**Kick-off: greenhouse rail inspection robot**

Tomato growers and crop research stations can't find enough people to check and pollinate flowers. They want a battery robot that rides the heating pipes between the rows, inspects the flowers, pollinates them with air pulses, and crosses to the next row over the concrete path. Their mechanics have hand tools and little else. We will build 30 a year. It is a middle-priced product.

**Site**
- The rails are 51 mm pipes at 550 mm gauge, their tops 30 mm above the path. A bend of the same height joins each pair at the row's end, and the robot must cross it.
- Some houses have 500 mm gauge. We want to convert the robot for them, not design a second one.
- Slopes reach 5% in any direction. Expect 90% humidity, dew, drips and pipes at 60 °C.

**Work**
- Flowers hang 1.5 to 2.0 m above the path and must be shaken without contact.
- The head carries 8 kg of equipment. The air supply works at up to 4 bar.
- Speed is 0.3 m/s along the row, both ways, and 0.5 m/s on the path.
- It runs four hours per charge at a mean 400 W, from 48 V to suit the chargers on site.

**Limits**
- At most 1.6 m long, 1.0 m wide and, ready to travel, 1.9 m high.
- At most 250 kg.

**Safety and service**
- Touching a person must stop it before it pushes hard, whichever way it drives.
- An emergency stop must be in reach from front and rear.
- Moving parts must leave room for a hand, to ISO 13854 (100 mm).
- A dead robot must come out of a row by hand.
- The battery must change with hand tools, with no lift over 25 kg.

Processes and suppliers are open.

The designer's answer:

**Two floors, one axle**

The hard part is that the robot lives on two surfaces 30 mm apart. I could carry a second set of wheels and jack 250 kg from one to the other, but that adds actuators and a way to get stuck. Instead I put two diameters on each drive shaft: a 140 mm roller for the pipe and, outboard of it, a 200 mm wheel for the path. The radii differ by 30 mm, so the axle stays 100 mm above the path on both. The wheel's inner side stands 17 mm outside the pipe and serves as the rail flange. The price is scrubbing: where pipe lies over concrete both treads touch, and they want to run at different speeds.

The front needs no drive. Two flanged idle rollers run on the pipes, 850 mm ahead of the drive axle, and two swivel castors take over on the path. Castors between the pipes would be narrower, but they would meet the bend. To climb a 51 mm pipe that stands 30 mm proud, a 75 mm wheel needs a push of 1.6 times its load (√(63² − 33²)/33). With the weight shared evenly between castors and drive wheels, the drive wheels would need a friction coefficient of 1.6, which wet concrete can't give. So the castors stand outside, 385 mm from the middle, and swing right round with about 23 mm to the pipe, or about 4 mm when an idle roller's flange is against its pipe. The inner forks of the idle rollers end 18 mm above the bend.

**Loads and frame**

I size for 250 kg and let one wheel carry 40% of it, about 1 kN. The frame is welded from 40 × 40 × 2 steel tube. Half the weight in the middle of one side rail, over 850 mm, gives 1,225 × 850/4 = 260 N m, and with a section modulus of 3,670 mm³ that is 71 MPa. S235 is comfortable there under a steady load; fatigue at the welds is still to be worked out.

**Drives**

Slope and rolling at 5% and 3% need 250 × 9.81 × 0.08 = 196 N. Each side has a 400 W servo of 1.27 N m and a 30:1 right-angle gearbox, so about 34 N m after losses. The pair pushes 680 N on the path and 970 N on the pipes. At 3,000 rpm that is 1.05 m/s on the path and 0.73 m/s on the rails.

The gearbox must not carry the robot. It rides on the shaft with a hollow keyed bore, and four rubber bushes hold it against turning. Two sealed flange bearings take the wheel load. With 1 kN at the floor wheel, about 138 mm outside the outer bearing, the 30 mm C45 shaft sees 138,000/2,650 = 52 MPa in bending. At the sharp step to the 25 mm wheel seat it is 72,500/1,534 = 47 MPa before the notch, whose fatigue sum is still to be done. Each drive hangs by four M10 screws in 25 mm slots, so it slides inward for the 500 mm gauge. The kit for that gauge also holds two complete idlers, whose flange is 53 mm wide instead of 28. Its face then stands 293 mm from the middle, 17.5 mm outside the pipe, just as on the 550 mm gauge; the standard flange would leave 42.5 mm.

Treads are polyurethane of 95 Shore A, turned from cast tube and bonded on turned aluminium cores. At 60 tyres of a size a year, a mould has little to pay it back.

**Reaching 2.0 m from under 1.9 m**

A fixed mast with a carriage would have to stand about 2 m high all the time, which breaks the travel height. So the posts themselves rise. Two 32 mm tubes slide in polymer bushes inside short fixed guide tubes, and a ball screw lifts the yoke that joins their feet. The stroke of 600 mm takes the nozzle pivots from 1,433 to 2,033 mm.

At the top the nozzles stand 827 mm above the upper bushes. With the posts taken as held rigidly there, a sideways push of 100 N at the nozzles bends the pair 50 × 827³/(3 × 69,000 × 25,400) = 5.4 mm. Bush play adds about 0.9 mm each way. Whether the air jet still shakes a flower that far off its aim is to be tested; bending between the bushes and flex of tower and guides come on top and need measuring.

I allow 25 kg for everything that rises, payload included: 245 N. The 0.64 N m motor, a 2:1 belt and a 10 mm lead give 0.64 × 2 × 2π/0.010 = 804 N, or about 600 N after losses. A ball screw runs back under load, so the motor has a brake. Rubber buffers end the travel, and two switches trip before them. On the lower buffers 105 mm stay free between the head and the wipers on the guide tubes.

**Head and air**

On each side a servo tilts a bar with two nozzles by 30° up and down. The valves sit on a manifold between them, so the hoses that pulse stay short. Each side has a depth camera and a lamp behind separate panes; black foam round the camera keeps the lamp's light out. The compressor gives 45 l/min into a 5 litre receiver. I expect the pulses to average under 20 l/min.

**Covers and making**

At 30 a year nearly everything flat is laser-cut and folded, because that needs no tooling. Moulded covers would look softer, but their moulds would be spread over very few robots. Milling from a solid block is kept for parts such as the yoke, head clamp and crown, where bores must line up. The crown alone sets the centres of both guide tubes; the ties behind them are only screwed on.

**Power, leads and stopping**

The 48 V, 50 Ah battery holds 2,400 W h. At 400 W and 85% use that is 5.1 hours when new, and 4.1 hours with 80% of the capacity left. A 40 Ah battery would miss the four hours once it had lost more than 2%. At 96 W h per kilogram the larger one would weigh 25.0 kg, which leaves nothing to the lifting limit, so I order it at 24.5 kg or less. It sits low, between the side rails, and ends 4 mm below the deck's underside.

Leads to the drives run in trays along the frame. The head's air hose and two cables hang in a loop of 60 mm radius between smooth plates, then rise through a conduit beside the posts. All leads of the front shell meet in one connector.

Three stop buttons, the rear bumper, a speed monitor and the brake-release switches act on a safety relay. It removes drive torque, closes the brakes and vents the air line to the head without software. The monitor trips when a wheel turns faster than 330°/s either way: 0.40 m/s on the pipes, 0.58 m/s on the path. In reverse I estimate a stop within 75 mm from there, against 90 mm of give left in the bumper after it trips. On a wet path falling 5% that isn't shown: with half the weight on the drive wheels, even an instant brake needs a friction of (0.58²/0.18 + 0.49)/(9.81 × 0.5) = 0.48. If the tyres can't give it, the monitor's limit for reverse must come down.

**Order of building and service**

The welded frame gets its drives, idlers and castors first, then skirt and deck as one shell, then the finished mast. The cabinet's back and the electronics plate stay on the deck. The rear housing slides on from behind and the cabinet shell from the front, so either comes off without touching the mast. The head follows. Air supply and battery go in last, through a hatch with ten screws, and come out the same way.

**Check against the brief**

- Rails, bend and path: met by geometry; scrubbing at the change-over is to be tested.
- 500 mm gauge: met by geometry, with the drives slid inward and the kit's idlers.
- Flower height: met, 1,433 to 2,033 mm.
- 8 kg head load: met on lift force. 4 bar: met by the ratings of valves, fittings and hoses; the hoses are ordered for 8 bar at 40 °C, as the safety valve opens at 8 bar. The drain hose runs over 100 mm above the tops of pipes at 60 °C; if more than 40 °C is measured there, it must be ordered for that heat. Shaking without contact: to be tested.
- Speed: met, as the monitor allows 0.40 m/s on rails and 0.58 m/s on the path, both ways.
- 5% slope: met on drive force; grip on wet pipes and stability with the head up are to be tested.
- Four hours at 400 W from 48 V: met on paper when new, at 5.1 hours. Not shown with 80% of the capacity left at the end of its life: 2,400 × 0.8 × 0.85/400 = 4.1 hours passes by only 2%, on an assumed 85% use; to be tested on an aged battery, which must be changed sooner if it falls short.
- Size: met as drawn. Length is 1,452 mm with the bumper, width 906 mm with the castors turned sideways, height 1,688 mm. Length and width are to be checked again with the added bumpers.
- Mass: met on an estimate of about 185 kg, to be weighed.
- Stop on contact: to be tested at the rear and **missed at the front and sides**. The only bumper covers 660 mm of the rear, and the scanner and ultrasonic sensors are not safety rated. Until that changes, people must be kept out of its way when it drives forward or turns. Before release, front, sides and rear corners need contact bumpers on the safety relay, clear of the charging socket, and turning needs a speed limit of its own: with the wheels opposed at the monitor's limit on the path, the front corners would swing at over 1.7 m/s. The bumpers' depth must be worked out from the stopping distance, with 148 mm of length and 97 mm on each side of the skirt left, of which under 47 mm reach past a castor turned sideways and its guard.
- Emergency stops: met for reach, on the desk, on the right of the housing and at the rear. The rear one sits at 560 mm, under the 600 mm that ISO 13850 recommends, and must move up to the housing's top, at 615 mm.
- Room for a hand: met under the head, 105 mm. Missed low down, where the nips between wheels or rollers and the floor or pipes stay open under the hem. Before release, each wheel and roller needs a guard close to its nip, with a gap that keeps fingers out and still passes the bend; as the forks keep 18 mm there, that is to be tried. The castors come too near the pipe for a guard that turns with them, so theirs must be fixed round the swing, open only toward the pipe.
- Dead robot: both brakes release under the rear hem and there is a tow eye; the pull is to be tested.
- Battery: met with hand tools. Its weight rests on the order: 24.5 kg takes 2,400/24.5 = 98 W h per kilogram, which the supplier must confirm; to be weighed.
- Damp and heat: sealed bearings and coated steel, but a bare ball screw, which must be kept greased; to be tested.
- 30 a year: met, with no moulds to pay for. Cost: not costed.

The model doesn't have the changes needed before release yet: it has only the rear bumper, and it lacks the guards at the wheels, rollers and castors and the speed limit for turning. Its rear stop button still sits at 560 mm. It shows the idlers for the 550 mm gauge, not those of the kit.

design.py (build123d, millimetres) builds the pieces and their assembly, and ends with product, the parts list, where each made piece names the folder of its shop programs. Its other words: bodies: what moves as one, the first standing still; joins: how the copies of a body hold; joints: a tree, each at 0 in the pose drawn; stops: copies that meet at the end of a range; couples: gears, screws, belts and cables; rolls: how it runs on the floor; cables: drawn only; order: each copy with the way it comes from, and how far; show: about six seconds of the product at work; along: threaded on before the wire is fixed; yearly: how many are made in a year; spec: the ratings, loads, sizes and flows of such a product; drives: what moves each axis; tools: tool points with their payload. Part 1 of 6:

FILE: design.py
"""Pipe-rail greenhouse robot that inspects tomato flowers and pollinates them with air pulses. Its face looks toward -y."""

import math
from functools import cache

from build123d import *


UP, DOWN, RIGHT, LEFT, REAR, FRONT = (0, 0, 1), (0, 0, -1), (1, 0, 0), (-1, 0, 0), (0, 1, 0), (0, -1, 0)
SIDES = (-1, 1)  # left, right
LOW, HIGH = (Align.CENTER, Align.CENTER, Align.MIN), (Align.CENTER, Align.CENTER, Align.MAX)

# Fasteners
PITCH = {3: 0.5, 4: 0.7, 5: 0.8, 6: 1, 8: 1.25, 10: 1.5, 12: 1.75}
CLEAR = {3: 3.4, 4: 4.5, 5: 5.5, 6: 6.6, 8: 9, 10: 11}
CAP_HEAD = {3: (5.5, 2.5), 4: (7, 3), 5: (8.5, 4), 6: (10, 5), 8: (13, 6), 10: (16, 8), 12: (18, 10)}  # ISO 4762: head, key
BUTTON_HEAD = {3: (5.7, 2), 4: (7.6, 2.5), 5: (9.5, 3), 6: (10.5, 4), 8: (14, 5), 10: (17.5, 6)}  # ISO 7380: head, key
WASHER = {10: (10.5, 20, 2), 12: (13, 24, 2.5)}  # ISO 7089
CLINCH = {4: (5.4, 7.9, 2), 5: (6.4, 8.7, 2)}  # shank, body, height
RIVET_NUT_HOLE, RIVET_NUT_HEAD = 9, 1.5
STANDOFF_D, STANDOFF_L = 4.2, 10
G18, G18_PITCH, G14, G14_PITCH = 9.73, 0.907, 13.16, 1.337  # ISO 228 pipe threads G1/8 and G1/4
THREAD_L = {5: 12, 6: 15}  # blind, in aluminium
LEAD_IN = 0.5
WELD_GAP = 0.1
HEX_HEAD = {10: (16, 6.4)}  # ISO 4017: flats, height

# Rails of 51 mm heating pipe, not part of the robot: their top lies above the concrete path on which it stands
GAUGE, RAIL_TOP = 550, 30

# Frame of 40 x 40 x 2 tube
TUBE, TUBE_WALL, TUBE_R = 40, 2, 3
PLATE = 10
TRACK = 680  # floor wheels and castors run outside the pipes, and clear the bend that joins them
CASTOR_H, CASTOR_D, CASTOR_W, CASTOR_TRAIL = 100, 75, 25, 30
CASTOR_PLATE, CASTOR_HOLES = (67, 77, 2.5), (51.5, 61.5)
CASTOR_X, CASTOR_Y = 385, -330  # under the hem: they swivel all round beside the pipes, even with a roller's flange against its pipe
CASTOR_POST_X, CASTOR_PAD_XS, CASTOR_PAD_W = 330, (304, 423), 86
FRAME_LOW = 178
CASTOR_POST_L = FRAME_LOW - TUBE - PLATE - CASTOR_H
FRAME_MID, FRAME_TOP = FRAME_LOW + TUBE / 2, FRAME_LOW + TUBE
FRAME_X = 245
IDLE_Y, WHEELBASE, FRAME_REAR = -530, 850, 560
DRIVE_Y = IDLE_Y + WHEELBASE
MAST_Y = -50
MAST_FEET_X, MAST_FEET_Y = 70, (-80, 100)
FRONT_BEAM_L = 740
RAIL_L, RAIL_Y = FRAME_REAR - IDLE_Y, (IDLE_Y + FRAME_REAR + TUBE) / 2
CROSS_L, SPAN_L = 2 * FRAME_X - TUBE, 2 * FRAME_X + TUBE
CROSS_YS = (MAST_Y + MAST_FEET_Y[0], MAST_Y + MAST_FEET_Y[1], FRAME_REAR)
CABINET_BOLT_YS, DECK_BOLT_YS = (IDLE_Y, -420, -205), CROSS_YS[1:]
PAD = 44
BED_W, BED_Y, GAUGE_SLOT = 50, 55, 25  # the drives slide inward for a 500 gauge, which takes idle rollers with a flange of 53
CABLE_TRAY_W, CABLE_TRAY_H, CABLE_TRAY_YS, CABLE_TRAY_Z = 60, 25, (-240, 430), 206
TOW_EYE, TOW_EYE_D = (58, -122), 28  # behind and below the middle of the rear cross tube
BRACKET_T = 2

# Skirt and deck
HEM_Z, DECK_Z = 110, 340
SKIRT_W, SKIRT_R, SKIRT_LEAN, SKIRT_T = 806, 55, 4, 2
SKIRT_L = 1300
DECK_T = 3
DECK_OPENINGS = ((444, -155, 120), (550, 75, 540))  # width, front, rear: for the mast, and for battery and air tray, which lift out
DECK_CABLES = ((90, -425), (130, -425), (165, -350), (-315, 560))  # to rail camera, front sensors, rear sensors and bumper
PORT_D, PORTS = 30, ((-262, 159), (-161, 290), (161, 290), (262, 159))  # ultrasonic sensors: x, z
PORT_DEPTH = 42
SOCKET_Y, SOCKET_Z, SOCKET_D = -450, 200, 36
HEM_NOTCH = 6  # round each castor's pad
# The bumper trips within 10 and gives 90 more. From the monitored reverse speed the brakes stop the robot in 75 on the path and in 65 on damp pipes
BUMPER, BUMPER_NOSE_R, BUMPER_Z, BUMPER_RAIL_T, BUMPER_SCREW_X, BUMPER_PLUG_X = (660, 70, 160), 20, 225, 10, 250, 300
DRAIN_X, DRAIN_Z = 60, 150  # the receiver's cock, in the rear skirt

# Idle rollers
IDLE_D, IDLE_FLANGE_D, IDLE_FLANGE_W, IDLE_X, IDLE_L = 100, 140, 28, 218, 128
IDLE_Z = RAIL_TOP + IDLE_D / 2
IDLE_BEARING, IDLE_RECESS, IDLE_BORE = (25, 52, 15), 3, 45  # 6205
IDLE_CORE_D, IDLE_PRESS, IDLE_FLOAT = 64, 0.02, 0.1  # a metal core keeps its grip on the bearings on hot pipes and in damp air
FORK_T, FORK_R, FORK_XS = 6, 50, (206, 357)
FORK_CLEAR = 18  # the inner forks pass so far over the bend that joins the pipes
AXLE_BLOCK_D, AXLE_BLOCK_T, AXLE_BLOCK_HOLES = 70, 14, 50
AXLE_X = FORK_XS[0] + FORK_T
AXLE_L, AXLE_COLLAR_D = FORK_XS[1] + FORK_T + AXLE_BLOCK_T - AXLE_X, 30
IDLE_BEARING_XS = (IDLE_X + IDLE_RECESS, IDLE_X + IDLE_L - IDLE_RECESS - IDLE_BEARING[2])
CIRCLIP = {25: (23.9, 1.2, 3), 10: (9.6, 1, 1.8)}  # DIN 471: groove, thickness, width
FLOOR_SENSOR_X, FLOOR_SENSOR_OUT, FLOOR_SENSOR_Z, SENSOR_BRACKET_T = 182, 10, 50, 4  # it finds the edge of the concrete path
REAR_SENSOR_X = -28  # between the tow lug and the left brake's release switch, also with the drives slid inward
RAIL_CAMERA_Z, RAIL_CAMERA_TILT, RAIL_CAMERA_DROP, CAMERA_BRACKET_T = 125, 20, 26, 3

# Drive units
WHEEL_D, WHEEL_W, WHEEL_CENTRE_D, WHEEL_DISH = 200, 45, 168, (146, 15)
WHEEL_HOLE_D, WHEEL_HOLE_PCD = 25, 98
ROLLER_D, ROLLER_W, ROLLER_CORE_D, ROLLER_DISH = WHEEL_D - 2 * RAIL_TOP, 90, 116, (96, 40)
BOND_LINE = 0.15  # under the tyres
AXLE_Z = WHEEL_D / 2
WHEEL_X = (TRACK - WHEEL_W) / 2
ROLLER_X = WHEEL_X - ROLLER_W
SHAFT_D, SEAT_D, SHAFT_X = 30, 25, 26
SHOULDER_X, HUB_END_X = ROLLER_X + ROLLER_DISH[1], WHEEL_X + WHEEL_W - WHEEL_DISH[1]
SHAFT_L = HUB_END_X - 1 - SHAFT_X
KEY_W, KEY_H, KEY_SUNK, KEYWAY_TOP = 8, 7, 4, 3.3  # DIN 6885
GEAR_KEY_L, WHEEL_KEY_L, WHEEL_KEY_X = 50, 63, 312
END_WASHER_D, END_WASHER_T = 45, 5
CHEEK_XS, CHEEK_T, CHEEK_W, CHEEK_DROP = (68, 172), 12, 156, 50
DRIVE_TOP_Z = FRAME_LOW - 2 * PLATE
DRIVE_MID_X = (CHEEK_XS[0] + CHEEK_XS[1] + CHEEK_T) / 2
DRIVE_BOLTS = (60, 2 * BED_Y)
UNIT_BOLTS, UNIT_FLANGE, UNIT_HEIGHT = 117, 14, 40.2  # UCFL206
GEARBOX_SIZE, GEARBOX_W, GEARBOX_HOLES, GEARBOX_L, GEAR_RATIO = 90, 84, 72, 125, 30
GEARBOX_GAP, TORQUE_BUSH_D, TORQUE_SLEEVE_D = 4, 14, 9  # the gearbox rides on the shaft, clear of both cheeks; rubber bushes take its torque
GEARBOX_X, TORQUE_SLEEVE_L = CHEEK_XS[1] - GEARBOX_GAP - GEARBOX_W / 2, GEARBOX_GAP + CHEEK_T + 1
MOTOR_SIZE, MOTOR_SPIGOT, MOTOR_PCD, MOTOR_SHAFT, MOTOR_FLANGE = 60, 50, 70, (14, 30), 7  # 60 mm servo flange
DRIVE_MOTOR_L, LIFT_MOTOR_L = 140, 115
MOTOR_PLUG, ENCODER_PLUG, PLUG_OUT = 40, 20, 44  # behind the flange, ahead of the rear end, from the axis

# Battery and air supply
BATTERY, BATTERY_Y, BATTERY_Z = (440, 160, 238), 155, 95
BATTERY_TOP = BATTERY_Z + BATTERY[2]
STRAP_W, STRAP_T, STRAP_L, STRAP_GAP = 40, 4, 514, 7
STRAP_PAD, STRAP_PAD_X = (60, STRAP_W, 10), 185  # foam, squeezed 30%
STRAP_TOP = BATTERY_TOP + STRAP_GAP + STRAP_T
FUSE_X, FUSE_HOLES = -100, 90
AIR_TRAY_YS, AIR_BOLT_YS, AIR_TRAY_T = (255, 535), (285, 505), 3
AIR_TRAY_PLAY = 3  # a side: it drops in between the welded cable trays
AIR_Z = FRAME_TOP + RIVET_NUT_HEAD + AIR_TRAY_T
RECEIVER_D, RECEIVER_L, RECEIVER_Y, RECEIVER_AXIS, RECEIVER_FEET = 140, 370, 340, 80, (220, 70)
RECEIVER_PORTS, RECEIVER_BOSS = (-105, -35, 35, 105), 160  # inlet, safety valve, pressure switch, outlet
DRAIN_BOSS, DRAIN_HOLE = 2, 60  # the elbow is tightened on the bench, and passes the tray whichever way it points
COMPRESSOR_X, COMPRESSOR_Y, COMPRESSOR_FEET, MOUNT_H = -90, 472, (120, 70), 20
REGULATOR_X, REGULATOR_Y, REGULATOR_Z, REGULATOR_HOLES = 130, 470, 150, 50

# Cabinet
SKIN_T, SKIN_R = 1.5, 12
CABINET_Y, CABINET_W, CABINET_H, CREASE_H = -585, 540, 625, 457
CABINET_D = 400
SIDE_LEAN, FACE_LEAN, DESK_LEAN = 2.6, 8, 42
CABINET_FLANGE, SHELL_GUIDE = 12, ((24, 2), (40, 3))  # face and sides slide off forward, their flanges under stepped washers
SCREEN, SCREEN_GLASS, SCREEN_CUTOUT, SCREEN_DEPTH = (248, 184), (208, 116), (232, 168), 40
SCREEN_FRAME, SCREEN_STEP = (232, 130), 0.8  # a sunk field round the glass
PANE_ROOM = 1.2  # round the glass, which is bedded on silicone
DESK_MID = 112  # screen and wells, up the desk from the crease
WELL_X, WELL, WELL_DEPTH, CONTROL_PITCH, CONTROL_HOLE = 196, (60, 180), 20, 55, 22.3
EYE_X, EYE_UP, EYE_SOCKET_D, EYE_DROP, EYE_D, EYE_THREAD = 90, 377, 75, 8, 57, 40
NOSE, NOSE_UP = (75, 42), 282
SMILE_UP, SMILE_R, SMILE_W, SMILE_ARC = 207, 235, 20, 76
LENS, LENS_UP, LENS_T = (350, 260), 300, 3  # amber light panel behind eyes and smile
SCANNER_Y, SCANNER_D, SCANNER_H, SCANNER_HOLES = -285, 92, 68, 50
SCANNER_FOAM, SCANNER_GAP = 1.5, 1
# The back stays on the deck with the electrics
BACK_T, BACK_SET, BACK_PLAY, BACK_LOW = 3, 3, 1, 7
BACK_FOOT, BACK_FOOT_X, BACK_BOLT_YS = (37, 112), 186, (-240, -285)
GUSSET, GUSSET_X = (100, 26, 400), 219  # depth at foot and top, height
RIM_W, RIM_LOW, RIM_GASKET_LOW, COVER_BOLT_UPS, COVER_BOLT_X = 24, 12, 255, (310, 450, 590), 125
GLAND_XS, GLAND_Z = (-180, -140, 0, 60, 100, 140, 180), 565  # under the housing's top
FAN, FAN_HOLES, FAN_BORE, FAN_X, FAN_UP, FAN_FILTER = 80, 71.5, 76, 148, 530, (84, 84, 10)

# Electronics plate, which faces forward and lies open once the cabinet's shell is off; places are x and z
PANEL, PANEL_T, PANEL_Y, PANEL_Z = (420, 450), 2, -211, 590
LUG, LUG_T, LUG_X, LUG_ZS = (32, 30), 8, 200, (400, 720)
DRIVER, DRIVER_HOLES, DRIVER_XS, DRIVER_Z = (50, 130, 90), 144, (-150, -90, -30), 450  # left, lift, right
DRIVER_OUTLETS = ((11, 66), (-11, 36))  # motor with brake, encoder
COMPUTER, COMPUTER_HOLES, COMPUTER_X = (170, 130, 60), (140, 144), 100
DIN_L, DIN_Z, DIN_H, DIN_HOLES = 400, 660, 7.5, 190  # TS 35 rail, EN 60715
MODULES = {  # x, width, height, depth
    "terminals": (-168, 60, 50, 45), "contactor 1": (-114, 45, 80, 85), "contactor 2": (-67, 45, 80, 85), "safety relay": (-31, 22.5, 100, 105), "speed monitor": (-6, 22.5, 100, 105),
    "compressor relay": (16, 18, 90, 65), "24 V": (50, 40, 125, 100), "12 V": (91, 32, 125, 100), "fuses": (134, 45, 90, 70), "router": (179, 40, 110, 85)}
BOARD, BOARD_T, BOARD_R, BOARD_HOLES = (120, 64), 1.6, 2, (112, 56)
BOARD_PLUGS = [(x, y) for y in (-24, 24) for x in (-40, -24, -8, 8, 24, 40)]
CHASSIS_BOARD_X, CHASSIS_BOARD_Z = 140, 770
LAMP, LAMP_HOLES, FACE_LAMP_Z = (120, 20, 15), 100, 770
# All leads of the shell run in one harness, from a gland on its right wall through a hanging loop to one connector on the plate
HARNESS_D, HARNESS_LOOP_Z = 18, 580  # the loop's centre; it is 950 long, and the shell slid right off spans 715
HARNESS_SOCKET_X, HARNESS_SOCKET_Z, HARNESS_HOLES = -160, 762, (40, 82)  # rectangular connector, size 10 B
HARNESS_X, HARNESS_Y, HARNESS_Z, HARNESS_BRACKET, HARNESS_THREAD = 205, -470, 660, (56, 30), (32, 12)  # the bracket's width and leg; M32 x 1.5

# Rear housing: it keeps off drips and leaves, and is open underneath, where mast, battery and air supply stand on the frame
HOUSING_YS, HOUSING_W, HOUSING_H, HOUSING_LEAN, SHOULDER_R = (-500, 600), 744, 275, 2, 35
HOUSING_FLANGE, HOUSING_BOLT_X, HOUSING_BOLT_YS = 35, 352, (-410, -130, 150, 500)
STOP_X, STOP_Y = 322, -270
REAR_STOP_X, REAR_STOP_UP = -290, 220
ISOLATOR_Y, ISOLATOR_UP = -400, 180
ANTENNA_X, ANTENNA_Y = 220, -40
DOOR, DOORWAY, DOOR_UP, GAITER_T = (430, 220), (400, 190), 135, 3
HATCH, HATCHWAY, HATCH_HOLES, HATCH_Y, HATCH_T = (590, 516), (550, 476), (570, 496), 308, 2  # battery and air tray lift out here
HATCH_FOAM, HATCH_GAP, HATCH_SPACER_D = 3, 2, 8  # spacers keep the squeeze at a third, on the cabinet's rim too
DOOR_FOAM, DOOR_GAP, DOOR_SEAL_W = 4, 2.9, 5  # narrow and lightly squeezed, so that a key draws the door shut
KEEPER, KEEPER_X, KEEPER_PLAY = (30, 10, 3), 130, 2  # under the doorway's top edge: the shut door can't be lifted off its hinges
APRON_W, APRON_T, APRON_LIP, APRON_BOLT_XS = 508, 2, 5, (130, 235)  # closes the slot by which the housing slides off past the mast
HINGE_D, HINGE_L, HINGE_SPAN, LOCK_X = 10, 50, 140, -178

# Mast
POST_X, POST_D, POST_WALL, POST_LEAD_IN = 60, 32, 2.5, 0.8
GUIDE_D, GUIDE_WALL, GUIDE_TOP, GUIDE_SPIGOT = 42.4, 4, 1210, 41
BUSH, BUSH_PLAY, WIPER, GUIDE_SCREW_Z = (36, 30), 0.25, (38, 4), 1182  # bushes and wipers are sold oversize for these seats
TIES, TIE_L, TIE_T = ((1076, 20), (1049, 15)), 140, 8  # underside, height; screwed on behind the tubes, whose centres the crown alone sets
CONDUIT_X, CONDUIT_Y, CONDUIT_D, CONDUIT_WALL = 38, 56, 22, 1.5
LIFT_DOWN, LIFT_UP, OVERRUN = 10, 600, 5  # from buffer to buffer: the stroke of 600 and the overrun at each end; over 100 stay free for a hand under the head (ISO 13854)
FOOT_Z, FOOT_T, FOOT_W, FOOT_YS = FRAME_TOP + PLATE, 12, 270, (-100, 120)
FOOT_TOP = FOOT_Z + FOOT_T
TOWER_W, TOWER_YS, TOWER_T, TOWER_LIP = 206, (-53, 80), 3, 30
TOWER_FOOT, TOWER_FOOT_HOLES, TOWER_PIN = (30, 116, 12), 98, (5, 20)
TOWER_COVER_X, TOWER_COVER_ZS = 84, (280, 500, 700, 900)
CLAMP_L, CLAMP_W, CLAMP_H, CLAMP_LIP, CLAMP_SLIT, CLAMP_SCREW_X, CLAMP_EAR = 194, 52, 30, 3, 2, 86, 36
BUFFER_D, LOW_BUFFER_H, TOP_BUFFER_H = 20, 30, 15
LOW_BUFFER, TOP_BUFFER = (86, -14), (29, -15)
YOKE_Z = FOOT_TOP + LOW_BUFFER_H + LIFT_DOWN
CROWN_Z, CROWN_H = YOKE_Z + LIFT_UP + CLAMP_H + TOP_BUFFER_H, 35
CROWN_BOLT_YS, CROWN_BOLT_X, CROWN_LIP = (-30, 50), 45, (34, 3)  # the lip keeps the lower bushes in
CROWN_PLAY, CROWN_RIM, CROWN_LEAD_IN = 0.3, (2, 8), 1  # its rim rests on the tower; it is screwed tight with the yoke at the top, which centres it on the screw
SCREW_D, SCREW_LEAD, SCREW_L, SCREW_JOURNAL, SCREW_END, SCREW_FLAT = 16, 10, 700, (12, 36), (10, 28), 0.5
NUT_D, NUT_L, NUT_FLANGE, NUT_PCD = 28, 57, (48, 40, 10), 38
THRUST_BEARING, TOP_BEARING = (12, 28, 8), (10, 26, 8)  # 7001 pair, 6000
CARTRIDGE_D, CARTRIDGE_L, CARTRIDGE_FLANGE, CARTRIDGE_PCD, THRUST_CAP_T, SPACER_L = 36, 20, (56, 6), 46, 3, 8
SCREW_Z = FOOT_TOP + CARTRIDGE_FLANGE[1]
BELT_PITCH, BELT_W, BELT_TEETH, PULLEY_TEETH, BELT_CENTRES = 5, 15, 100, (40, 20), 174.27  # HTD 5M
PULLEY_L, PULLEY_HUB_L, PULLEY_MID = 28, 8, 18
BELT_Z = SCREW_Z - SCREW_JOURNAL[1] - PULLEY_L + PULLEY_MID
MOTOR_PLATE_T, MOTOR_PLATE_BOLTS = 8, [(x, y) for x in (-62, -98) for y in (-10, 10)]  # inside the belt's loop: a straight key passes between its taut spans
GUARD, GUARD_X, GUARD_BOLT_XS, GUARD_SPACER_L = (240, 77, 44), -80, (-135, -80), 45
LOOP_R, LOOP_Z, LOOP_DROP, CABLE_EXIT_Y, CABLE_EXIT_Z = 60, 565, 112, 53, 594  # the head's hose and cables roll in a hanging loop, at 7.5 to 10 diameters
LOOP_X = CONDUIT_X - 2 * LOOP_R
LOOP_GAP, LOOP_GUIDE_T, LOOP_GUIDE_X, LOOP_GUIDE_Z = 25, 2, 8, 150  # between two smooth plates, which keep it off yoke, screw, foot and belt guard
GRIP_D, GRIP_L, HEAD_LINES = CONDUIT_D - 2 * CONDUIT_WALL, 12, ((0, 4.2, 8), (3.5, -3.8, 6), (-3.5, -3.8, 6))  # x, y, diameter of hose, supply and network
LIMITS = ((-14, FOOT_TOP + LOW_BUFFER_H + OVERRUN / 2), (14, CROWN_Z - TOP_BUFFER_H - OVERRUN / 2))  # the yoke's edge passes 2 from their faces, and trips them in mid overrun
LIMIT_HOLES, LIMIT_SLOT = 20, 5
GROMMET_HOLE, SMALL_GROMMET_HOLE = 30, 14

# Head
HEAD_Z, HEAD, CAP = 1328, (456, 280, 220), (362, 240, 140)  # lower and upper box
HEAD_FLOOR_T, HEAD_FLANGE, HEAD_SCREWS = 4, (220, 34), (180, 22)
HOOD_PLAY, HOOD_SEAT_Y = 0.4, 114  # the boxes slide over coated flanges; the lower one rests on four ears of the floor
POST_Z = YOKE_Z + CLAMP_LIP
POST_L = HEAD_Z + HEAD_FLOOR_T + CLAMP_H - CLAMP_LIP - POST_Z
PROBE = (152, -100)
HOSE_LOOP, HOSE_LOOP_DROPS = ((CONDUIT_X, 116), (-72, 80)), (48, 98)
HEAD_CLAMP_HOLES = (64, 30)
PIVOT_X, PIVOT_UP, BAR, BAR_L, NOZZLE_PITCH, NOZZLE_REACH, TILT = 180, 110, 25, 110, 60, 40, 30
CRADLE_W, CRADLE_T, CRADLE_YS, CRADLE_HOLES = 44, 3, (-59.6, 71), 80
HORN_T, HORN_HOLES, PIVOT_D, PIVOT_BUSH_D = 2.5, 16, 8, 10
SERVO_EAR, SERVO_HOLES = 2.5, [(x, y) for x in (-34.85, 14.65) for y in (-5, 5)]
JET_SLOT = (10, 76)
MANIFOLD, MANIFOLD_HOLES, VALVE_YS, VALVE_HOLES, VALVE_H = (45, 130, 20), 28, (-45, -15, 15, 45), ((-16, -5), (16, 5)), 20
VALVE_BOARD_Y, HEAD_SWITCH, HEAD_SWITCH_HOLES = -101, (105, 100), 40
CAMERA, CAMERA_R, CAMERA_HOLES, CAMERA_UP, CAMERA_LAMP_UP = (90, 25, 25), 9, 45, 62, 108
STAND_X, STAND_L, STAND_H, STAND_LIP, STAND_HOLES, STAND_BOLT_X, CAP_SCREW_UP = 148, 176, 124, 24, 152, 163, 15
WINDOW, WINDOW_LAP, WINDOW_T = (126, 26), 8, 3  # camera and lamp each have a pane; the camera stands 1.5 behind its own
CAMERA_COLLAR, COLLAR_SQUEEZE = (6, 8), 0.5  # black foam shuts the lamp's light out
HEAD_GROMMET_Y = 60


def sin(degrees):
    return math.sin(math.radians(degrees))


def cos(degrees):
    return math.cos(math.radians(degrees))


def tan(degrees):
    return math.tan(math.radians(degrees))


def at(x, y, z, way=UP, across=None):
    """A place whose z axis points that way, and whose x axis lies across."""
    return Location(Plane((x, y, z), across or (REAR if abs(way[0]) > 0.9 else RIGHT), way))


def behind(place, depth):
    """The place on the far face of a wall, looking the other way."""
    return place * Location((0, 0, -depth), (180, 0, 0))


def grid(x, y, z=0):
    """The corners of a rectangle of holes, or the two ends of a row."""
    return [Pos(i * x / 2, j * y / 2, z) for i in (SIDES if x else (0,)) for j in (SIDES if y else (0,))]


def ring(d, count, z=0, start=45):
    return [Pos(d / 2 * cos(start + k * 360 / count), d / 2 * sin(start + k * 360 / count), z) for k in range(count)]


def each(places, spots):
    return [place * spot for place in places for spot in spots]


def bore(places, d, depth):
    """Holes that go down from their places."""
    with Locations(*places):
        Cylinder(d / 2, depth, align=HIGH, mode=Mode.SUBTRACT)


def tapped(places, d, depth):
    """Blind threads, drilled three pitches deeper."""
    bore(places, d, depth)
    bore(places, round(d - PITCH[d], 1), depth + 3 * PITCH[d])


def boss(places, d, height):
    with Locations(*places):
        Cylinder(d / 2, height, align=LOW)


def block(width, length, z0, z1, x=0, y=0, mode=Mode.ADD):
    with Locations((x, y, z0)):
        Box(width, length, z1 - z0, align=LOW, mode=mode)


def hexagon(flats, z0, z1, mode=Mode.ADD):
    with BuildSketch(Plane.XY.offset(z0)) as outline:
        RegularPolygon(flats / 2, 6, major_radius=False)
    extrude(outline.sketch, amount=z1 - z0, mode=mode)


def window(places, width, height, radius, depth):
    """Rounded openings that go down from their places."""
    with BuildSketch(*places) as outline:
        RectangleRounded(width, height, radius)
    extrude(outline.sketch, amount=-depth, mode=Mode.SUBTRACT)


def half_section(*points):
    """The section of a round piece about z, from (diameter, z) points."""
    with BuildSketch(Plane.XZ) as section:
        Polygon(*[(d / 2, z) for d, z in points], align=None)
    return section.sketch


def beside(points, distance):
    """The line that runs at a distance to the right of a chain of points."""
    ways = [(Vector(b) - Vector(a)).normalized() for a, b in zip(points, points[1:])]
    rights = [Vector(way.Y, -way.X) for way in ways]
    shifts = [rights[0], *[(a + b) / (1 + a.dot(b)) for a, b in zip(rights, rights[1:])], rights[-1]]
    return [tuple(Vector(point) + shift * distance)[:2] for point, shift in zip(points, shifts)]


def folded(plane, points, thickness, radii=None):
    """The section of a folded sheet. The points run along one face, with the metal to their right; the radii are the inner ones."""
    other = beside(points, thickness)
    with BuildSketch(plane) as section:
        Polygon(*points, *other[::-1], align=None)
        for k, radius in enumerate(radii or [thickness] * (len(points) - 2), 1):
            turns_left = (Vector(points[k]) - Vector(points[k - 1])).cross(Vector(points[k + 1]) - Vector(points[k])).Z > 0
            inner, outer = (points[k], other[k]) if turns_left else (other[k], points[k])
            fillet(section.vertices().sort_by_distance((*inner, 0))[0], radius)
            fillet(section.vertices().sort_by_distance((*outer, 0))[0], radius + thickness)
    return section.sketch


def inside(plane, points, thickness, radii):
    """The outline of the end wall that is welded into a folded sheet."""
    edge = beside(points, thickness + WELD_GAP)
    edge = [(edge[0][0], 0), *edge[1:-1], (edge[-1][0], 0)]
    with BuildSketch(plane) as outline:
        Polygon(*edge, align=None)
        for corner, radius in zip(edge[1:], radii):
            fillet(outline.vertices().sort_by_distance((*corner, 0))[0], radius - WELD_GAP)
    return outline.sketch


def taper(width, height):
    """A front view that narrows upward as the sides lean."""
    with BuildSketch(Plane.XZ) as outline:
        Trapezoid(width, height, 90 - SIDE_LEAN, align=(Align.CENTER, Align.MIN))
    return outline.sketch


def side_section(side, width, height, flange):
    """The section of a leaning side wall with its foot flange turned in."""
    points = [(side * (width / 2 - (height + 5) * tan(SIDE_LEAN)), height + 5), (side * width / 2, 0), (side * (width / 2 - flange), 0)]
    return folded(Plane.XZ, points[::side], SKIN_T)


# Places on the frame
UPRIGHTS = [at(s * FRAME_X, y, FRAME_TOP) for y in CABINET_BOLT_YS + DECK_BOLT_YS for s in SIDES]
UPRIGHT_L = DECK_Z - DECK_T - PLATE - FRAME_TOP
MAST_FEET = [Pos(s * MAST_FEET_X, y, 0) for y in MAST_FEET_Y for s in SIDES]
FRAME_PADS = each(UPRIGHTS, [Pos(0, 0, UPRIGHT_L)]) + each([at(0, MAST_Y, FRAME_TOP)], MAST_FEET)
RIVET_NUTS = [at(s * FRAME_X, y, FRAME_TOP) for y in (BATTERY_Y, *AIR_BOLT_YS) for s in SIDES]
TUBE_PLUGS = [at(s * length / 2, y, z, (s, 0, 0)) for length, y, z in ((FRONT_BEAM_L, IDLE_Y, FRAME_MID), (FRONT_BEAM_L, CASTOR_Y, FRAME_LOW - TUBE / 2)) for s in SIDES]
TUBE_PLUGS += [at(s * FRAME_X, RAIL_Y + RAIL_L / 2, FRAME_MID, REAR) for s in SIDES]
CASTORS = [at(s * CASTOR_X, CASTOR_Y, CASTOR_H) for s in SIDES]
CASTOR_PADS = [at(s * CASTOR_X, CASTOR_Y, CASTOR_H, UP, (s, 0, 0)) for s in SIDES]
CASTOR_POSTS = [at(s * CASTOR_POST_X, CASTOR_Y, CASTOR_H + PLATE + CASTOR_POST_L / 2, FRONT, UP) for s in SIDES]
CASTOR_SCREWS = [behind(p, CASTOR_PLATE[2]) for p in each(CASTORS, grid(*CASTOR_HOLES))]
SENSOR_BRACKETS = [at(FLOOR_SENSOR_X, IDLE_Y - FLOOR_SENSOR_OUT, FLOOR_SENSOR_Z), at(REAR_SENSOR_X, FRAME_REAR + FLOOR_SENSOR_OUT, FLOOR_SENSOR_Z, UP, LEFT)]
FLOOR_SENSORS = [behind(p, 0) for p in SENSOR_BRACKETS]
RAIL_CAMERA_KNEE = at(0, IDLE_Y - TUBE / 2 - CAMERA_BRACKET_T, RAIL_CAMERA_Z)
RAIL_CAMERA_SEAT = at(0, RAIL_CAMERA_DROP * sin(RAIL_CAMERA_TILT), -RAIL_CAMERA_DROP * cos(RAIL_CAMERA_TILT), (0, -cos(RAIL_CAMERA_TILT), -sin(RAIL_CAMERA_TILT)))
RAIL_CAMERA = RAIL_CAMERA_KNEE * RAIL_CAMERA_SEAT


def idle(x, way=1):
    """A place on each idle axle, at x from the middle, looking outward or inward."""
    return [at(s * x, IDLE_Y, IDLE_Z, (s * way, 0, 0)) for s in SIDES]


def axle(x, way=1):
    """A place on each drive shaft, at x from the middle, looking outward or inward."""
    return [at(s * x, DRIVE_Y, AXLE_Z, (s * way, 0, 0)) for s in SIDES]


def upright_plates(x, y, z, thickness):
    """The places of a pair of plates that stand along the robot, their inner faces at x from the middle."""
    return [at(-x - thickness, y, z, RIGHT), at(x, y, z, RIGHT)]


IDLE_BEARINGS = idle(IDLE_BEARING_XS[0]) + idle(IDLE_BEARING_XS[1])
IDLE_CIRCLIPS = idle(IDLE_BEARING_XS[0], -1) + idle(IDLE_BEARING_XS[1] + IDLE_BEARING[2])
AXLE_BLOCK_SINK_D, AXLE_BLOCK_SUNK = 11, 6.5
AXLE_BLOCK_SCREWS = each(idle(FORK_XS[1] + FORK_T), grid(AXLE_BLOCK_HOLES, 0, AXLE_BLOCK_T - AXLE_BLOCK_SUNK))
DRIVE_TOPS = [at(s * DRIVE_MID_X, DRIVE_Y, DRIVE_TOP_Z) for s in SIDES]
DRIVE_WASHERS = each(DRIVE_TOPS, grid(*DRIVE_BOLTS, 2 * PLATE))
DRIVE_SCREWS = each(DRIVE_WASHERS, [Pos(0, 0, WASHER[10][2])])
BEARING_UNITS = [p for pair in zip(axle(CHEEK_XS[0], -1), axle(CHEEK_XS[1] + CHEEK_T)) for p in pair]
UNIT_WASHERS = each(BEARING_UNITS, grid(UNIT_BOLTS, 0, UNIT_FLANGE))
UNIT_SCREWS = each(UNIT_WASHERS, [Pos(0, 0, WASHER[12][2])])
UNIT_GRUB_SEATS = [at(0, 0, UNIT_HEIGHT - 5, (cos(60), s * sin(60), 0), UP) for s in SIDES]
UNIT_GRUBS = each(each(BEARING_UNITS, UNIT_GRUB_SEATS), [Pos(0, 0, SHAFT_D / 2 + 6)])
TORQUE_BUSHES = each(axle(CHEEK_XS[1]), grid(GEARBOX_HOLES, GEARBOX_HOLES))
TORQUE_SLEEVES = each(TORQUE_BUSHES, [Pos(0, 0, -GEARBOX_GAP)])
GEARBOX_SCREWS = each(TORQUE_SLEEVES, [Pos(0, 0, TORQUE_SLEEVE_L)])
DRIVE_MOTORS = [at(s * GEARBOX_X, DRIVE_Y + GEARBOX_L, AXLE_Z, FRONT, (s, 0, 0)) for s in SIDES]
MOTOR_BOLTS = [behind(p, MOTOR_FLANGE) for p in ring(MOTOR_PCD, 4)]
DRIVE_MOTOR_SCREWS = each(DRIVE_MOTORS, MOTOR_BOLTS)
GEAR_KEYS = each(axle(GEARBOX_X), [at(SHAFT_D / 2 - KEY_SUNK, 0, 0, RIGHT, UP)])
WHEEL_KEYS = each(axle(WHEEL_KEY_X), [at(SEAT_D / 2 - KEY_SUNK, 0, 0, RIGHT, UP)])
END_SCREWS = axle(HUB_END_X + END_WASHER_T)

STRAP_SCREWS = each(RIVET_NUTS[:2], [Pos(0, 0, RIVET_NUT_HEAD + STRAP_T)])
FUSE = at(FUSE_X, BATTERY_Y, STRAP_TOP)
FUSE_SCREWS = each([FUSE], grid(FUSE_HOLES, 0, 5))
AIR_TRAY = at(0, 0, AIR_Z)
AIR_TRAY_SCREWS = each(RIVET_NUTS[2:], [Pos(0, 0, RIVET_NUT_HEAD + AIR_TRAY_T)])
RECEIVER_BOLTS = each([Pos(0, RECEIVER_Y, 0)], grid(*RECEIVER_FEET))
MOUNT_BOLTS = each([Pos(COMPRESSOR_X, COMPRESSOR_Y, 0)], grid(*COMPRESSOR_FEET))
REGULATOR_BOLTS = each([Pos(REGULATOR_X, REGULATOR_Y - 22, 0)], grid(REGULATOR_HOLES, 0))
RECEIVER_SCREWS, MOUNT_SCREWS = ([behind(AIR_TRAY * p, AIR_TRAY_T) for p in bolts] for bolts in (RECEIVER_BOLTS, MOUNT_BOLTS))
DRAIN_ELBOW = at(0, RECEIVER_Y, AIR_Z + DRAIN_BOSS, DOWN, REAR)
RECEIVER_BOSSES = [at(x, RECEIVER_Y, AIR_Z + RECEIVER_BOSS) for x in RECEIVER_PORTS]
COMPRESSOR = at(COMPRESSOR_X, COMPRESSOR_Y, AIR_Z + MOUNT_H)
REGULATOR = at(REGULATOR_X, REGULATOR_Y, AIR_Z + REGULATOR_Z, REAR, LEFT)
REGULATOR_SCREWS = [behind(p, BRACKET_T) for p in each([REGULATOR], grid(REGULATOR_HOLES, 0))] + [behind(AIR_TRAY * p, AIR_TRAY_T) for p in REGULATOR_BOLTS]


def on_skirt(x, z, end):
    """A place on the front (-1) or rear (1) of the skirt."""
    return at(x, end * (SKIRT_L / 2 - (z - HEM_Z) * tan(SKIRT_LEAN)), z - HEM_Z, (0, end * cos(SKIRT_LEAN), sin(SKIRT_LEAN)))


# Places on the skirt, whose origin lies in the middle of its hem
SKIRT = at(0, 0, HEM_Z)
SKIRT_H = DECK_Z - DECK_T - WELD_GAP - HEM_Z
PORT_SEATS = {end: [on_skirt(x, z, end) for x, z in PORTS] for end in SIDES}
BUMPER_SEAT, DRAIN_SEAT = on_skirt(0, BUMPER_Z, 1), on_skirt(DRAIN_X, DRAIN_Z, 1)
BUMPER_BOLTS, BUMPER_LEADS = [Pos(k * BUMPER_SCREW_X, 0, 0) for k in (-1, 0, 1)], grid(2 * BUMPER_PLUG_X, 0)
BUMPER_PLACE, DRAIN_COCK = SKIRT * BUMPER_SEAT, SKIRT * DRAIN_SEAT
BUMPER_SCREWS = [behind(BUMPER_PLACE * p, SKIRT_T) for p in BUMPER_BOLTS]
SOCKET_SEAT = at((SOCKET_Z - HEM_Z) * tan(SKIRT_LEAN) - SKIRT_W / 2, SOCKET_Y, SOCKET_Z - HEM_Z, (-cos(SKIRT_LEAN), 0, sin(SKIRT_LEAN)))
HEM_SEATS = [at(s * SKIRT_W / 2, CASTOR_Y, 0, (s * cos(SKIRT_LEAN), 0, sin(SKIRT_LEAN))) for s in SIDES]
SONARS = each([SKIRT], PORT_SEATS[-1] + PORT_SEATS[1])
SOCKET = SKIRT * SOCKET_SEAT
DECK = at(0, 0, DECK_Z)
DECK_SCREWS = [at(s * FRAME_X, y, DECK_Z) for y in DECK_BOLT_YS for s in SIDES]
BACK_BOLTS = [Pos(s * LUG_X, y, 0) for s in SIDES for y in BACK_BOLT_YS]
DECK_CABLE_HOLES = [Pos(x + dx, PANEL_Y - dy, 0) for x in DRIVER_XS for dx, dy in DRIVER_OUTLETS] + [Pos(x, y, 0) for x, y in DECK_CABLES]


def wall_x(width, height):
    """How far from the middle a leaning side wall's outer face lies at a height."""
    return width / 2 - height * tan(SIDE_LEAN)


# Places on the cabinet, whose origin lies under the middle of its face
CABINET = at(0, CABINET_Y, DECK_Z)
CREASE_Y = CREASE_H * tan(FACE_LEAN)
CABINET_LINE = [(0, 0), (CREASE_Y, CREASE_H), (CREASE_Y + (CABINET_H - CREASE_H) * tan(DESK_LEAN), CABINET_H), (CABINET_D, CABINET_H)]
FACE = at(0, 0, 0, (0, -cos(FACE_LEAN), sin(FACE_LEAN)))
DESK = at(0, CREASE_Y, CREASE_H, (0, -cos(DESK_LEAN), sin(DESK_LEAN))) * Pos(0, DESK_MID, 0)
BACK = at(0, CABINET_D - BACK_SET, 0, REAR, LEFT)
BACK_PLACE, RIM_PLACE = CABINET * BACK, CABINET * BACK * Pos(0, 0, -BACK_T - HATCH_GAP)
SCANNER_SEAT = at(0, SCANNER_Y - CABINET_Y, CABINET_H)
SCANNER = CABINET * SCANNER_SEAT * Pos(0, 0, SCANNER_GAP)
SCANNER_SCREWS = [behind(p, SCANNER_GAP + SKIN_T) for p in each([SCANNER], grid(SCANNER_HOLES, SCANNER_HOLES))]
WELLS = [CABINET * DESK * Pos(s * WELL_X, 0, -WELL_DEPTH) for s in SIDES]
CONTROLS = each(WELLS, [Pos(0, k * CONTROL_PITCH, 0) for k in (1, 0, -1)])  # run, lift up, lift down; key, reset, stop
EYE_SEATS = [Pos(s * EYE_X, EYE_UP - EYE_DROP, 0) for s in SIDES]
LENS_SEAT = CABINET * FACE * Pos(0, 0, -SKIN_T)
EYES = each([LENS_SEAT], EYE_SEATS)
METER = LENS_SEAT * Pos(0, NOSE_UP, 0)
COVER_BOLT_IN = SKIN_T + RIM_W / 2
COVER_BOLTS = [Pos(s * x, up, 0) for s in SIDES for x, up in [(round(wall_x(CABINET_W, up) - COVER_BOLT_IN), up) for up in COVER_BOLT_UPS] + [(COVER_BOLT_X, CABINET_H - COVER_BOLT_IN)]]
COVER_SPACERS, COVER_SCREWS = each([RIM_PLACE], COVER_BOLTS), each([BACK_PLACE], COVER_BOLTS)
COVER_NUTS = [behind(p, SKIN_T) for p in COVER_SPACERS]
GLAND_SEATS = [Pos(-x, GLAND_Z - DECK_Z, 0) for x in GLAND_XS]
FAN_SEAT = Pos(-FAN_X, FAN_UP, 0)
FAN_PLACE = behind(BACK_PLACE * FAN_SEAT, BACK_T)
FAN_SCREWS = each([BACK_PLACE * FAN_SEAT], grid(FAN_HOLES, FAN_HOLES, 3))
SHELL_GUIDES = [at(s * FRAME_X, y, DECK_Z) for y in CABINET_BOLT_YS for s in SIDES]
CABINET_SCREWS = each(SHELL_GUIDES, [Pos(0, 0, SHELL_GUIDE[0][1] + SHELL_GUIDE[1][1])])
GUSSETS = upright_plates(GUSSET_X, CABINET_Y + CABINET_D - BACK_SET - BACK_T, DECK_Z + BACK_T, BACK_T)
LUG_HOLES = [(s * LUG_X, z) for z in LUG_ZS for s in SIDES]
LUGS = [at(x, PANEL_Y + PANEL_T + LUG_T / 2, z, FRONT if x > 0 else REAR, RIGHT if x > 0 else LEFT) for x, z in LUG_HOLES]


def on_panel(x, z, out=0):
    """A place on the front face of the electronics plate."""
    return at(x, PANEL_Y - out, z, FRONT)


PANEL_PLACE = on_panel(0, PANEL_Z)
PANEL_SCREWS, PANEL_GROMMETS = [on_panel(x, z) for x, z in LUG_HOLES], [on_panel(x, GLAND_Z) for x in GLAND_XS]
DRIVERS = [on_panel(x, DRIVER_Z) for x in DRIVER_XS]
CONNECTOR = on_panel(HARNESS_SOCKET_X, HARNESS_SOCKET_Z)
HARNESS_SEAT = at(HARNESS_X, HARNESS_Y - CABINET_Y, HARNESS_Z - DECK_Z)
HARNESS_GLAND = behind(CABINET * HARNESS_SEAT, BRACKET_T)
GEAR_BOLTS = each(DRIVERS, grid(0, DRIVER_HOLES)) + each([on_panel(COMPUTER_X, DRIVER_Z)], grid(*COMPUTER_HOLES)) + each([CONNECTOR], grid(*HARNESS_HOLES))
DIN_BOLTS = [on_panel(k * DIN_HOLES, DIN_Z) for k in (-1, 0, 1)]
GEAR_SCREWS = each(GEAR_BOLTS, [Pos(0, 0, 3)]) + each(DIN_BOLTS, [Pos(0, 0, 1)])
GEAR_NUTS = [behind(p, PANEL_T) for p in GEAR_BOLTS + DIN_BOLTS]
ON_RAIL = {name: on_panel(x, DIN_Z, DIN_H) for name, (x, *_) in MODULES.items()}
FACE_LAMP = at(0, PANEL_Y, FACE_LAMP_Z, FRONT, LEFT)
CHASSIS_BOARD = on_panel(CHASSIS_BOARD_X, CHASSIS_BOARD_Z, STANDOFF_L - PANEL_T)

# Places on the housing, whose origin lies in the middle of the deck
HOUSING = at(0, 0, DECK_Z)
HOUSING_LINE = [(HOUSING_YS[0], 0), (HOUSING_YS[0] + HOUSING_H * tan(HOUSING_LEAN), HOUSING_H), (HOUSING_YS[1], HOUSING_H), (HOUSING_YS[1], 0)]
HOUSING_BOLTS = {s: [Pos(s * HOUSING_BOLT_X, y, SKIN_T) for y in HOUSING_BOLT_YS] for s in SIDES}
HOUSING_NUTS = each([HOUSING], HOUSING_BOLTS[-1] + HOUSING_BOLTS[1])
HOUSING_SCREWS = [behind(p, SKIN_T + DECK_T) for p in HOUSING_NUTS]
ISOLATOR_SEAT = at(-wall_x(HOUSING_W, ISOLATOR_UP), ISOLATOR_Y, ISOLATOR_UP, (-cos(SIDE_LEAN), 0, sin(SIDE_LEAN)), FRONT)
ISOLATOR = HOUSING * ISOLATOR_SEAT
STOP_SEATS = [Pos(STOP_X, STOP_Y, HOUSING_H), at(REAR_STOP_X, HOUSING_YS[1], REAR_STOP_UP, REAR, LEFT)]
STOPS = [CONTROLS[5], *each([HOUSING], STOP_SEATS)]
ANTENNA_SEAT = Pos(ANTENNA_X, ANTENNA_Y, HOUSING_H)
APRON_YS = (CABINET_Y + CABINET_D - BACK_SET, MAST_Y + TOWER_YS[0])  # from the cabinet's back to the tower
APRON_SEAT, APRON_BOLTS = Pos(0, sum(APRON_YS) / 2, HOUSING_H), [Pos(s * x, 0, 0) for s in SIDES for x in APRON_BOLT_XS]
APRON_PLACE = HOUSING * APRON_SEAT
DOORWAY_SEAT = at(0, HOUSING_YS[1], DOOR_UP, REAR, LEFT)
DOOR_PLACE = HOUSING * DOORWAY_SEAT * Pos(0, 0, DOOR_GAP + SKIN_T)
HINGES = [at(DOOR[0] / 2 + HINGE_D / 2, HOUSING_YS[1] + HINGE_D / 2 + WELD_GAP, DECK_Z + DOOR_UP + s * HINGE_SPAN / 2) for s in SIDES]
LOCK = DOOR_PLACE * Pos(-LOCK_X, 0, 0)
KEEPER_PLACE = at(KEEPER_X, HOUSING_YS[1] + DOOR_GAP - KEEPER[1] / 2, DECK_Z + DOOR_UP + DOORWAY[1] / 2 - KEEPER_PLAY, DOWN)
HATCH_SEAT = Pos(0, HATCH_Y, HOUSING_H)
HATCH_BOLTS = grid(*HATCH_HOLES) + grid(HATCH_HOLES[0] / 3, HATCH_HOLES[1]) + grid(HATCH_HOLES[0], 0)
HATCH_SPACERS = each([HOUSING * HATCH_SEAT], HATCH_BOLTS)


def mast(x, y, z, way=UP, across=None):
    """A place measured from the ball screw's axis."""
    return at(x, MAST_Y + y, z, way, across)


FOOT = mast(0, 0, FOOT_TOP)
FOOT_SCREWS = each([FOOT], MAST_FEET)
CARTRIDGE_BOLTS = ring(CARTRIDGE_PCD, 4, start=0)  # between the ball nut's screws, so that the buffers can give
CARTRIDGE_SCREWS = each([mast(0, 0, SCREW_Z + THRUST_CAP_T)], CARTRIDGE_BOLTS)
THRUST_BEARINGS = [mast(0, 0, SCREW_Z - k * THRUST_BEARING[2]) for k in (2, 1)]
SPACER_Z = SCREW_Z - 2 * THRUST_BEARING[2] - SPACER_L
LIFT_MOTOR = mast(-BELT_CENTRES, 0, FOOT_Z, DOWN, FRONT)
MOTOR_PLATE_SCREWS = [mast(x, y, FOOT_Z - MOTOR_PLATE_T, DOWN) for x, y in MOTOR_PLATE_BOLTS]
GUARD_SPACERS = [mast(x, 0, FOOT_Z - MOTOR_PLATE_T, DOWN) for x in GUARD_BOLT_XS]
LOW_BUFFERS = [mast(s * LOW_BUFFER[0], LOW_BUFFER[1], FOOT_TOP) for s in SIDES]
TOP_BUFFERS = [mast(s * TOP_BUFFER[0], TOP_BUFFER[1], CROWN_Z, DOWN) for s in SIDES]
YOKE, HEAD_CLAMP = mast(0, 0, YOKE_Z), mast(0, 0, HEAD_Z + HEAD_FLOOR_T)
NUT_SCREWS = [behind(p, NUT_FLANGE[2]) for p in each([YOKE], ring(NUT_PCD, 4))]
CLAMP_SEATS = [at(s * CLAMP_SCREW_X, -CLAMP_W / 2, CLAMP_H / 2, FRONT) for s in SIDES]
CLAMP_SCREWS = each([YOKE, HEAD_CLAMP], CLAMP_SEATS)
CONDUIT_SEAT = at(CONDUIT_X, CONDUIT_Y + CLAMP_EAR / 2, CLAMP_H / 2, REAR)
CONDUIT_GRUBS = each([YOKE, HEAD_CLAMP], [CONDUIT_SEAT * Pos(0, 0, 6 - (CLAMP_EAR - CONDUIT_D) / 2)])
TOWER_FEET = each([Pos(0, sum(TOWER_YS) / 2, 0)], grid(TOWER_W + TOWER_FOOT[0], 0))
TOWER_BOLTS = each(TOWER_FEET, grid(0, TOWER_FOOT_HOLES))

CROWN_BOLTS = [at(s * TOWER_W / 2, y, CROWN_H / 2, (s, 0, 0)) for s in SIDES for y in CROWN_BOLT_YS] + [at(s * CROWN_BOLT_X, TOWER_YS[0], CROWN_H / 2, FRONT) for s in SIDES]
CROWN = mast(0, 0, CROWN_Z)
TOWER_SCREWS, CROWN_SCREWS = each([FOOT * Pos(0, 0, TOWER_FOOT[2])], TOWER_BOLTS), each([CROWN], CROWN_BOLTS)
TOWER_COVER_BOLTS = [at(s * TOWER_COVER_X, TOWER_YS[1], z - FOOT_TOP, REAR) for s in SIDES for z in TOWER_COVER_ZS]
TOWER_NUTS = [behind(FOOT * p, TOWER_T) for p in TOWER_COVER_BOLTS]
TOWER_COVER_SCREWS = each(each([FOOT], TOWER_COVER_BOLTS), [Pos(0, 0, SKIN_T)])
LIMIT_SEATS = [at(x, TOWER_YS[0] + TOWER_T, z - FOOT_TOP, REAR, UP if x < 0 else DOWN) for x, z in LIMITS]
LIMIT_BOLTS = [behind(p, TOWER_T) for p in each(LIMIT_SEATS, grid(LIMIT_HOLES, 0))]
LOOP_GUIDES = [mast(0, CONDUIT_Y + s * (LOOP_GAP + LOOP_GUIDE_T) / 2, LOOP_GUIDE_Z, FRONT) for s in SIDES]
TOWER_EXITS = [at(-TOWER_W / 2, CABLE_EXIT_Y, CABLE_EXIT_Z - FOOT_TOP, LEFT), at(0, TOWER_YS[0], CABLE_EXIT_Z - FOOT_TOP, FRONT)]
GUIDE_Z, SPIGOT_L = CROWN_Z + CROWN_LIP[1], CROWN_H - CROWN_LIP[1] + 0.5
TOWER_H = CROWN_Z + CROWN_H - CROWN_RIM[1] - FOOT_TOP
GUIDES = [mast(s * POST_X, 0, GUIDE_Z) for s in SIDES]
GUIDE_L = GUIDE_TOP - GUIDE_Z
BUSHES = GUIDES + each(GUIDES, [Pos(0, 0, GUIDE_L - WIPER[1] - BUSH[1])])
GUIDE_GRUBS = each(GUIDES, [at(0, -BUSH[0] / 2 - 4, GUIDE_SCREW_Z - GUIDE_Z, FRONT)])
TIE_SEATS = [at(0, GUIDE_D / 2, z + height / 2 - GUIDE_Z, REAR) for z, height in TIES]
TIE_PLACES = each([mast(0, 0, GUIDE_Z)], TIE_SEATS)
TIE_SCREWS = each(TIE_PLACES, grid(2 * POST_X, 0, TIE_T))
TOP_BEARING_Z = SCREW_Z + SCREW_L

# Places in the head, whose origin lies under the middle of its floor
HEAD_PLACE, CAP_PLACE = mast(0, 0, HEAD_Z), mast(0, 0, HEAD_Z + HEAD[2])
HALVES = [Rot(0, 0, 180), Rot(0, 0, 0)]  # the left half is the right one turned round
HEAD_SIDE_BOLTS = [at(HEAD[0] / 2, s * HEAD_SCREWS[0] / 2, HEAD_SCREWS[1], RIGHT) for s in SIDES]
CAP_SIDE_BOLTS = [at(CAP[0] / 2, s * STAND_HOLES / 2, CAP_SCREW_UP, RIGHT) for s in SIDES]
HEAD_HALVES, CAP_HALVES = each([HEAD_PLACE], HALVES), each([CAP_PLACE], HALVES)
BAR_Y = (VALVE_YS[0] + VALVE_YS[2]) / 2
PIVOTS = each(HEAD_HALVES, [Pos(PIVOT_X, BAR_Y, PIVOT_UP)])
CRADLE_BOLTS = [Pos(PIVOT_X, BAR_Y + s * CRADLE_HOLES / 2, 0) for s in SIDES]
CRADLE_NUTS = each(each(HEAD_HALVES, CRADLE_BOLTS), [Pos(0, 0, HEAD_FLOOR_T + CRADLE_T)])
SERVO_SEAT = at(0, CRADLE_YS[1] + SERVO_EAR, 0, FRONT, UP)
SERVOS = each(PIVOTS, [SERVO_SEAT])
SERVO_SCREWS = each(SERVOS, [behind(Pos(x, y, 0), 0) for x, y in SERVO_HOLES])
HORNS = each(PIVOTS, [at(0, BAR_L / 2, 0, REAR, UP)])
HORN_SCREWS = each(HORNS, grid(HORN_HOLES, 0, HORN_T))
PIVOT_BUSHES = each(PIVOTS, [at(0, CRADLE_YS[0] + CRADLE_T, 0, REAR)])
PIVOT_SCREWS = each(PIVOTS, [at(0, -BAR_L / 2, 0, FRONT)])
NOZZLES = each(PIVOTS, [at(BAR / 2, s * NOZZLE_PITCH / 2, 0, RIGHT) for s in SIDES])
BAR_FITTINGS = [behind(p, BAR) for p in NOZZLES]
MANIFOLD_PLACE = HEAD_CLAMP * Pos(0, 0, CLAMP_H)
VALVE_SEATS = [turn * Pos(0, y, MANIFOLD[2]) for turn in HALVES for y in VALVE_YS[::2]]
VALVES = each([MANIFOLD_PLACE], VALVE_SEATS)
VALVE_SCREWS = each(VALVES, [Pos(x, y, VALVE_H) for x, y in VALVE_HOLES])
MANIFOLD_SCREWS = each([MANIFOLD_PLACE], grid(MANIFOLD_HOLES, 0, MANIFOLD[2]))
MANIFOLD_ENDS = each([MANIFOLD_PLACE], [at(0, s * MANIFOLD[1] / 2, MANIFOLD[2] / 2, (0, s, 0), LEFT) for s in SIDES])
HEAD_CLAMP_SCREWS = [behind(p, 0) for p in each([HEAD_PLACE], grid(*HEAD_CLAMP_HOLES))]
HEAD_SWITCH_BOLTS = each([Pos(*HEAD_SWITCH, 0)], grid(HEAD_SWITCH_HOLES, 0))
HEAD_SWITCH_PLACE = HEAD_PLACE * Pos(*HEAD_SWITCH, HEAD_FLOOR_T)
VALVE_BOARD = HEAD_PLACE * Pos(0, VALVE_BOARD_Y, STANDOFF_L)
PROBE_PLACE = behind(HEAD_PLACE * Pos(*PROBE, 0), 0)
STAND_BOLTS = [Pos(STAND_BOLT_X, s * STAND_HOLES / 2, 0) for s in SIDES]
CAMERA_SEAT, LAMP_SEAT = (at(STAND_X + BRACKET_T, 0, up, RIGHT) for up in (CAMERA_UP, CAMERA_LAMP_UP))
CAMERAS, LAMPS = each(CAP_HALVES, [CAMERA_SEAT]) + [RAIL_CAMERA], each(CAP_HALVES, [LAMP_SEAT]) + [FACE_LAMP]
CAMERA_SCREWS = [behind(camera * p, sheet) for camera, sheet in zip(CAMERAS, (BRACKET_T, BRACKET_T, CAMERA_BRACKET_T)) for p in grid(CAMERA_HOLES, 0)]
LAMP_SCREWS = [behind(p, BRACKET_T) for p in each(LAMPS, grid(LAMP_HOLES, 0))]
WINDOWS = each(CAP_HALVES, [at(CAP[0] / 2 - SKIN_T, 0, up, LEFT) for up in (CAMERA_UP, CAMERA_LAMP_UP)])
CAMERA_COLLARS = each(WINDOWS[::2], [Pos(0, 0, WINDOW_T - COLLAR_SQUEEZE)])
HOOD_SCREWS, CAP_SCREWS = each(HEAD_HALVES, HEAD_SIDE_BOLTS), each(CAP_HALVES, CAP_SIDE_BOLTS)
FLOOR_NUTS = [behind(p, SKIN_T + HOOD_PLAY + HEAD_FLOOR_T) for p in HOOD_SCREWS]
STAND_NUTS = [behind(p, SKIN_T + HOOD_PLAY + BRACKET_T) for p in CAP_SCREWS]
HOOD_NUTS = [behind(p, SKIN_T) for p in each(CAP_HALVES, STAND_BOLTS)]
STAND_SCREWS = each(each(CAP_HALVES, STAND_BOLTS), [Pos(0, 0, BRACKET_T)])
CRADLE_SCREWS = [behind(p, HEAD_FLOOR_T + CRADLE_T) for p in CRADLE_NUTS]
HEAD_SWITCH_SCREWS = [behind(p, 0) for p in each([HEAD_PLACE], HEAD_SWITCH_BOLTS)]
BOARD_SCREWS = each([CHASSIS_BOARD, VALVE_BOARD], grid(*BOARD_HOLES, BOARD_T))
STANDOFFS = each([CHASSIS_BOARD, VALVE_BOARD], grid(*BOARD_HOLES, -STANDOFF_L))


# Frame

def frame_tube(length):
    """Square tube along x."""
    with BuildPart() as tube:
        with BuildSketch(Plane.YZ):
            RectangleRounded(TUBE, TUBE, TUBE_R)
            RectangleRounded(TUBE - 2 * TUBE_WALL, TUBE - 2 * TUBE_WALL, TUBE_R - TUBE_WALL, mode=Mode.SUBTRACT)
        extrude(amount=length / 2, both=True)
    return tube.part


def make_side_rail():
    with BuildPart() as rail:
        add(frame_tube(RAIL_L))
        bore([Pos(y - RAIL_Y, 0, TUBE / 2) for y in (BATTERY_Y, *AIR_BOLT_YS)], RIVET_NUT_HOLE, TUBE_WALL)
    return rail.part


def make_front_beam():
    return frame_tube(FRONT_BEAM_L)


def make_castor_beam():
    return frame_tube(FRONT_BEAM_L)
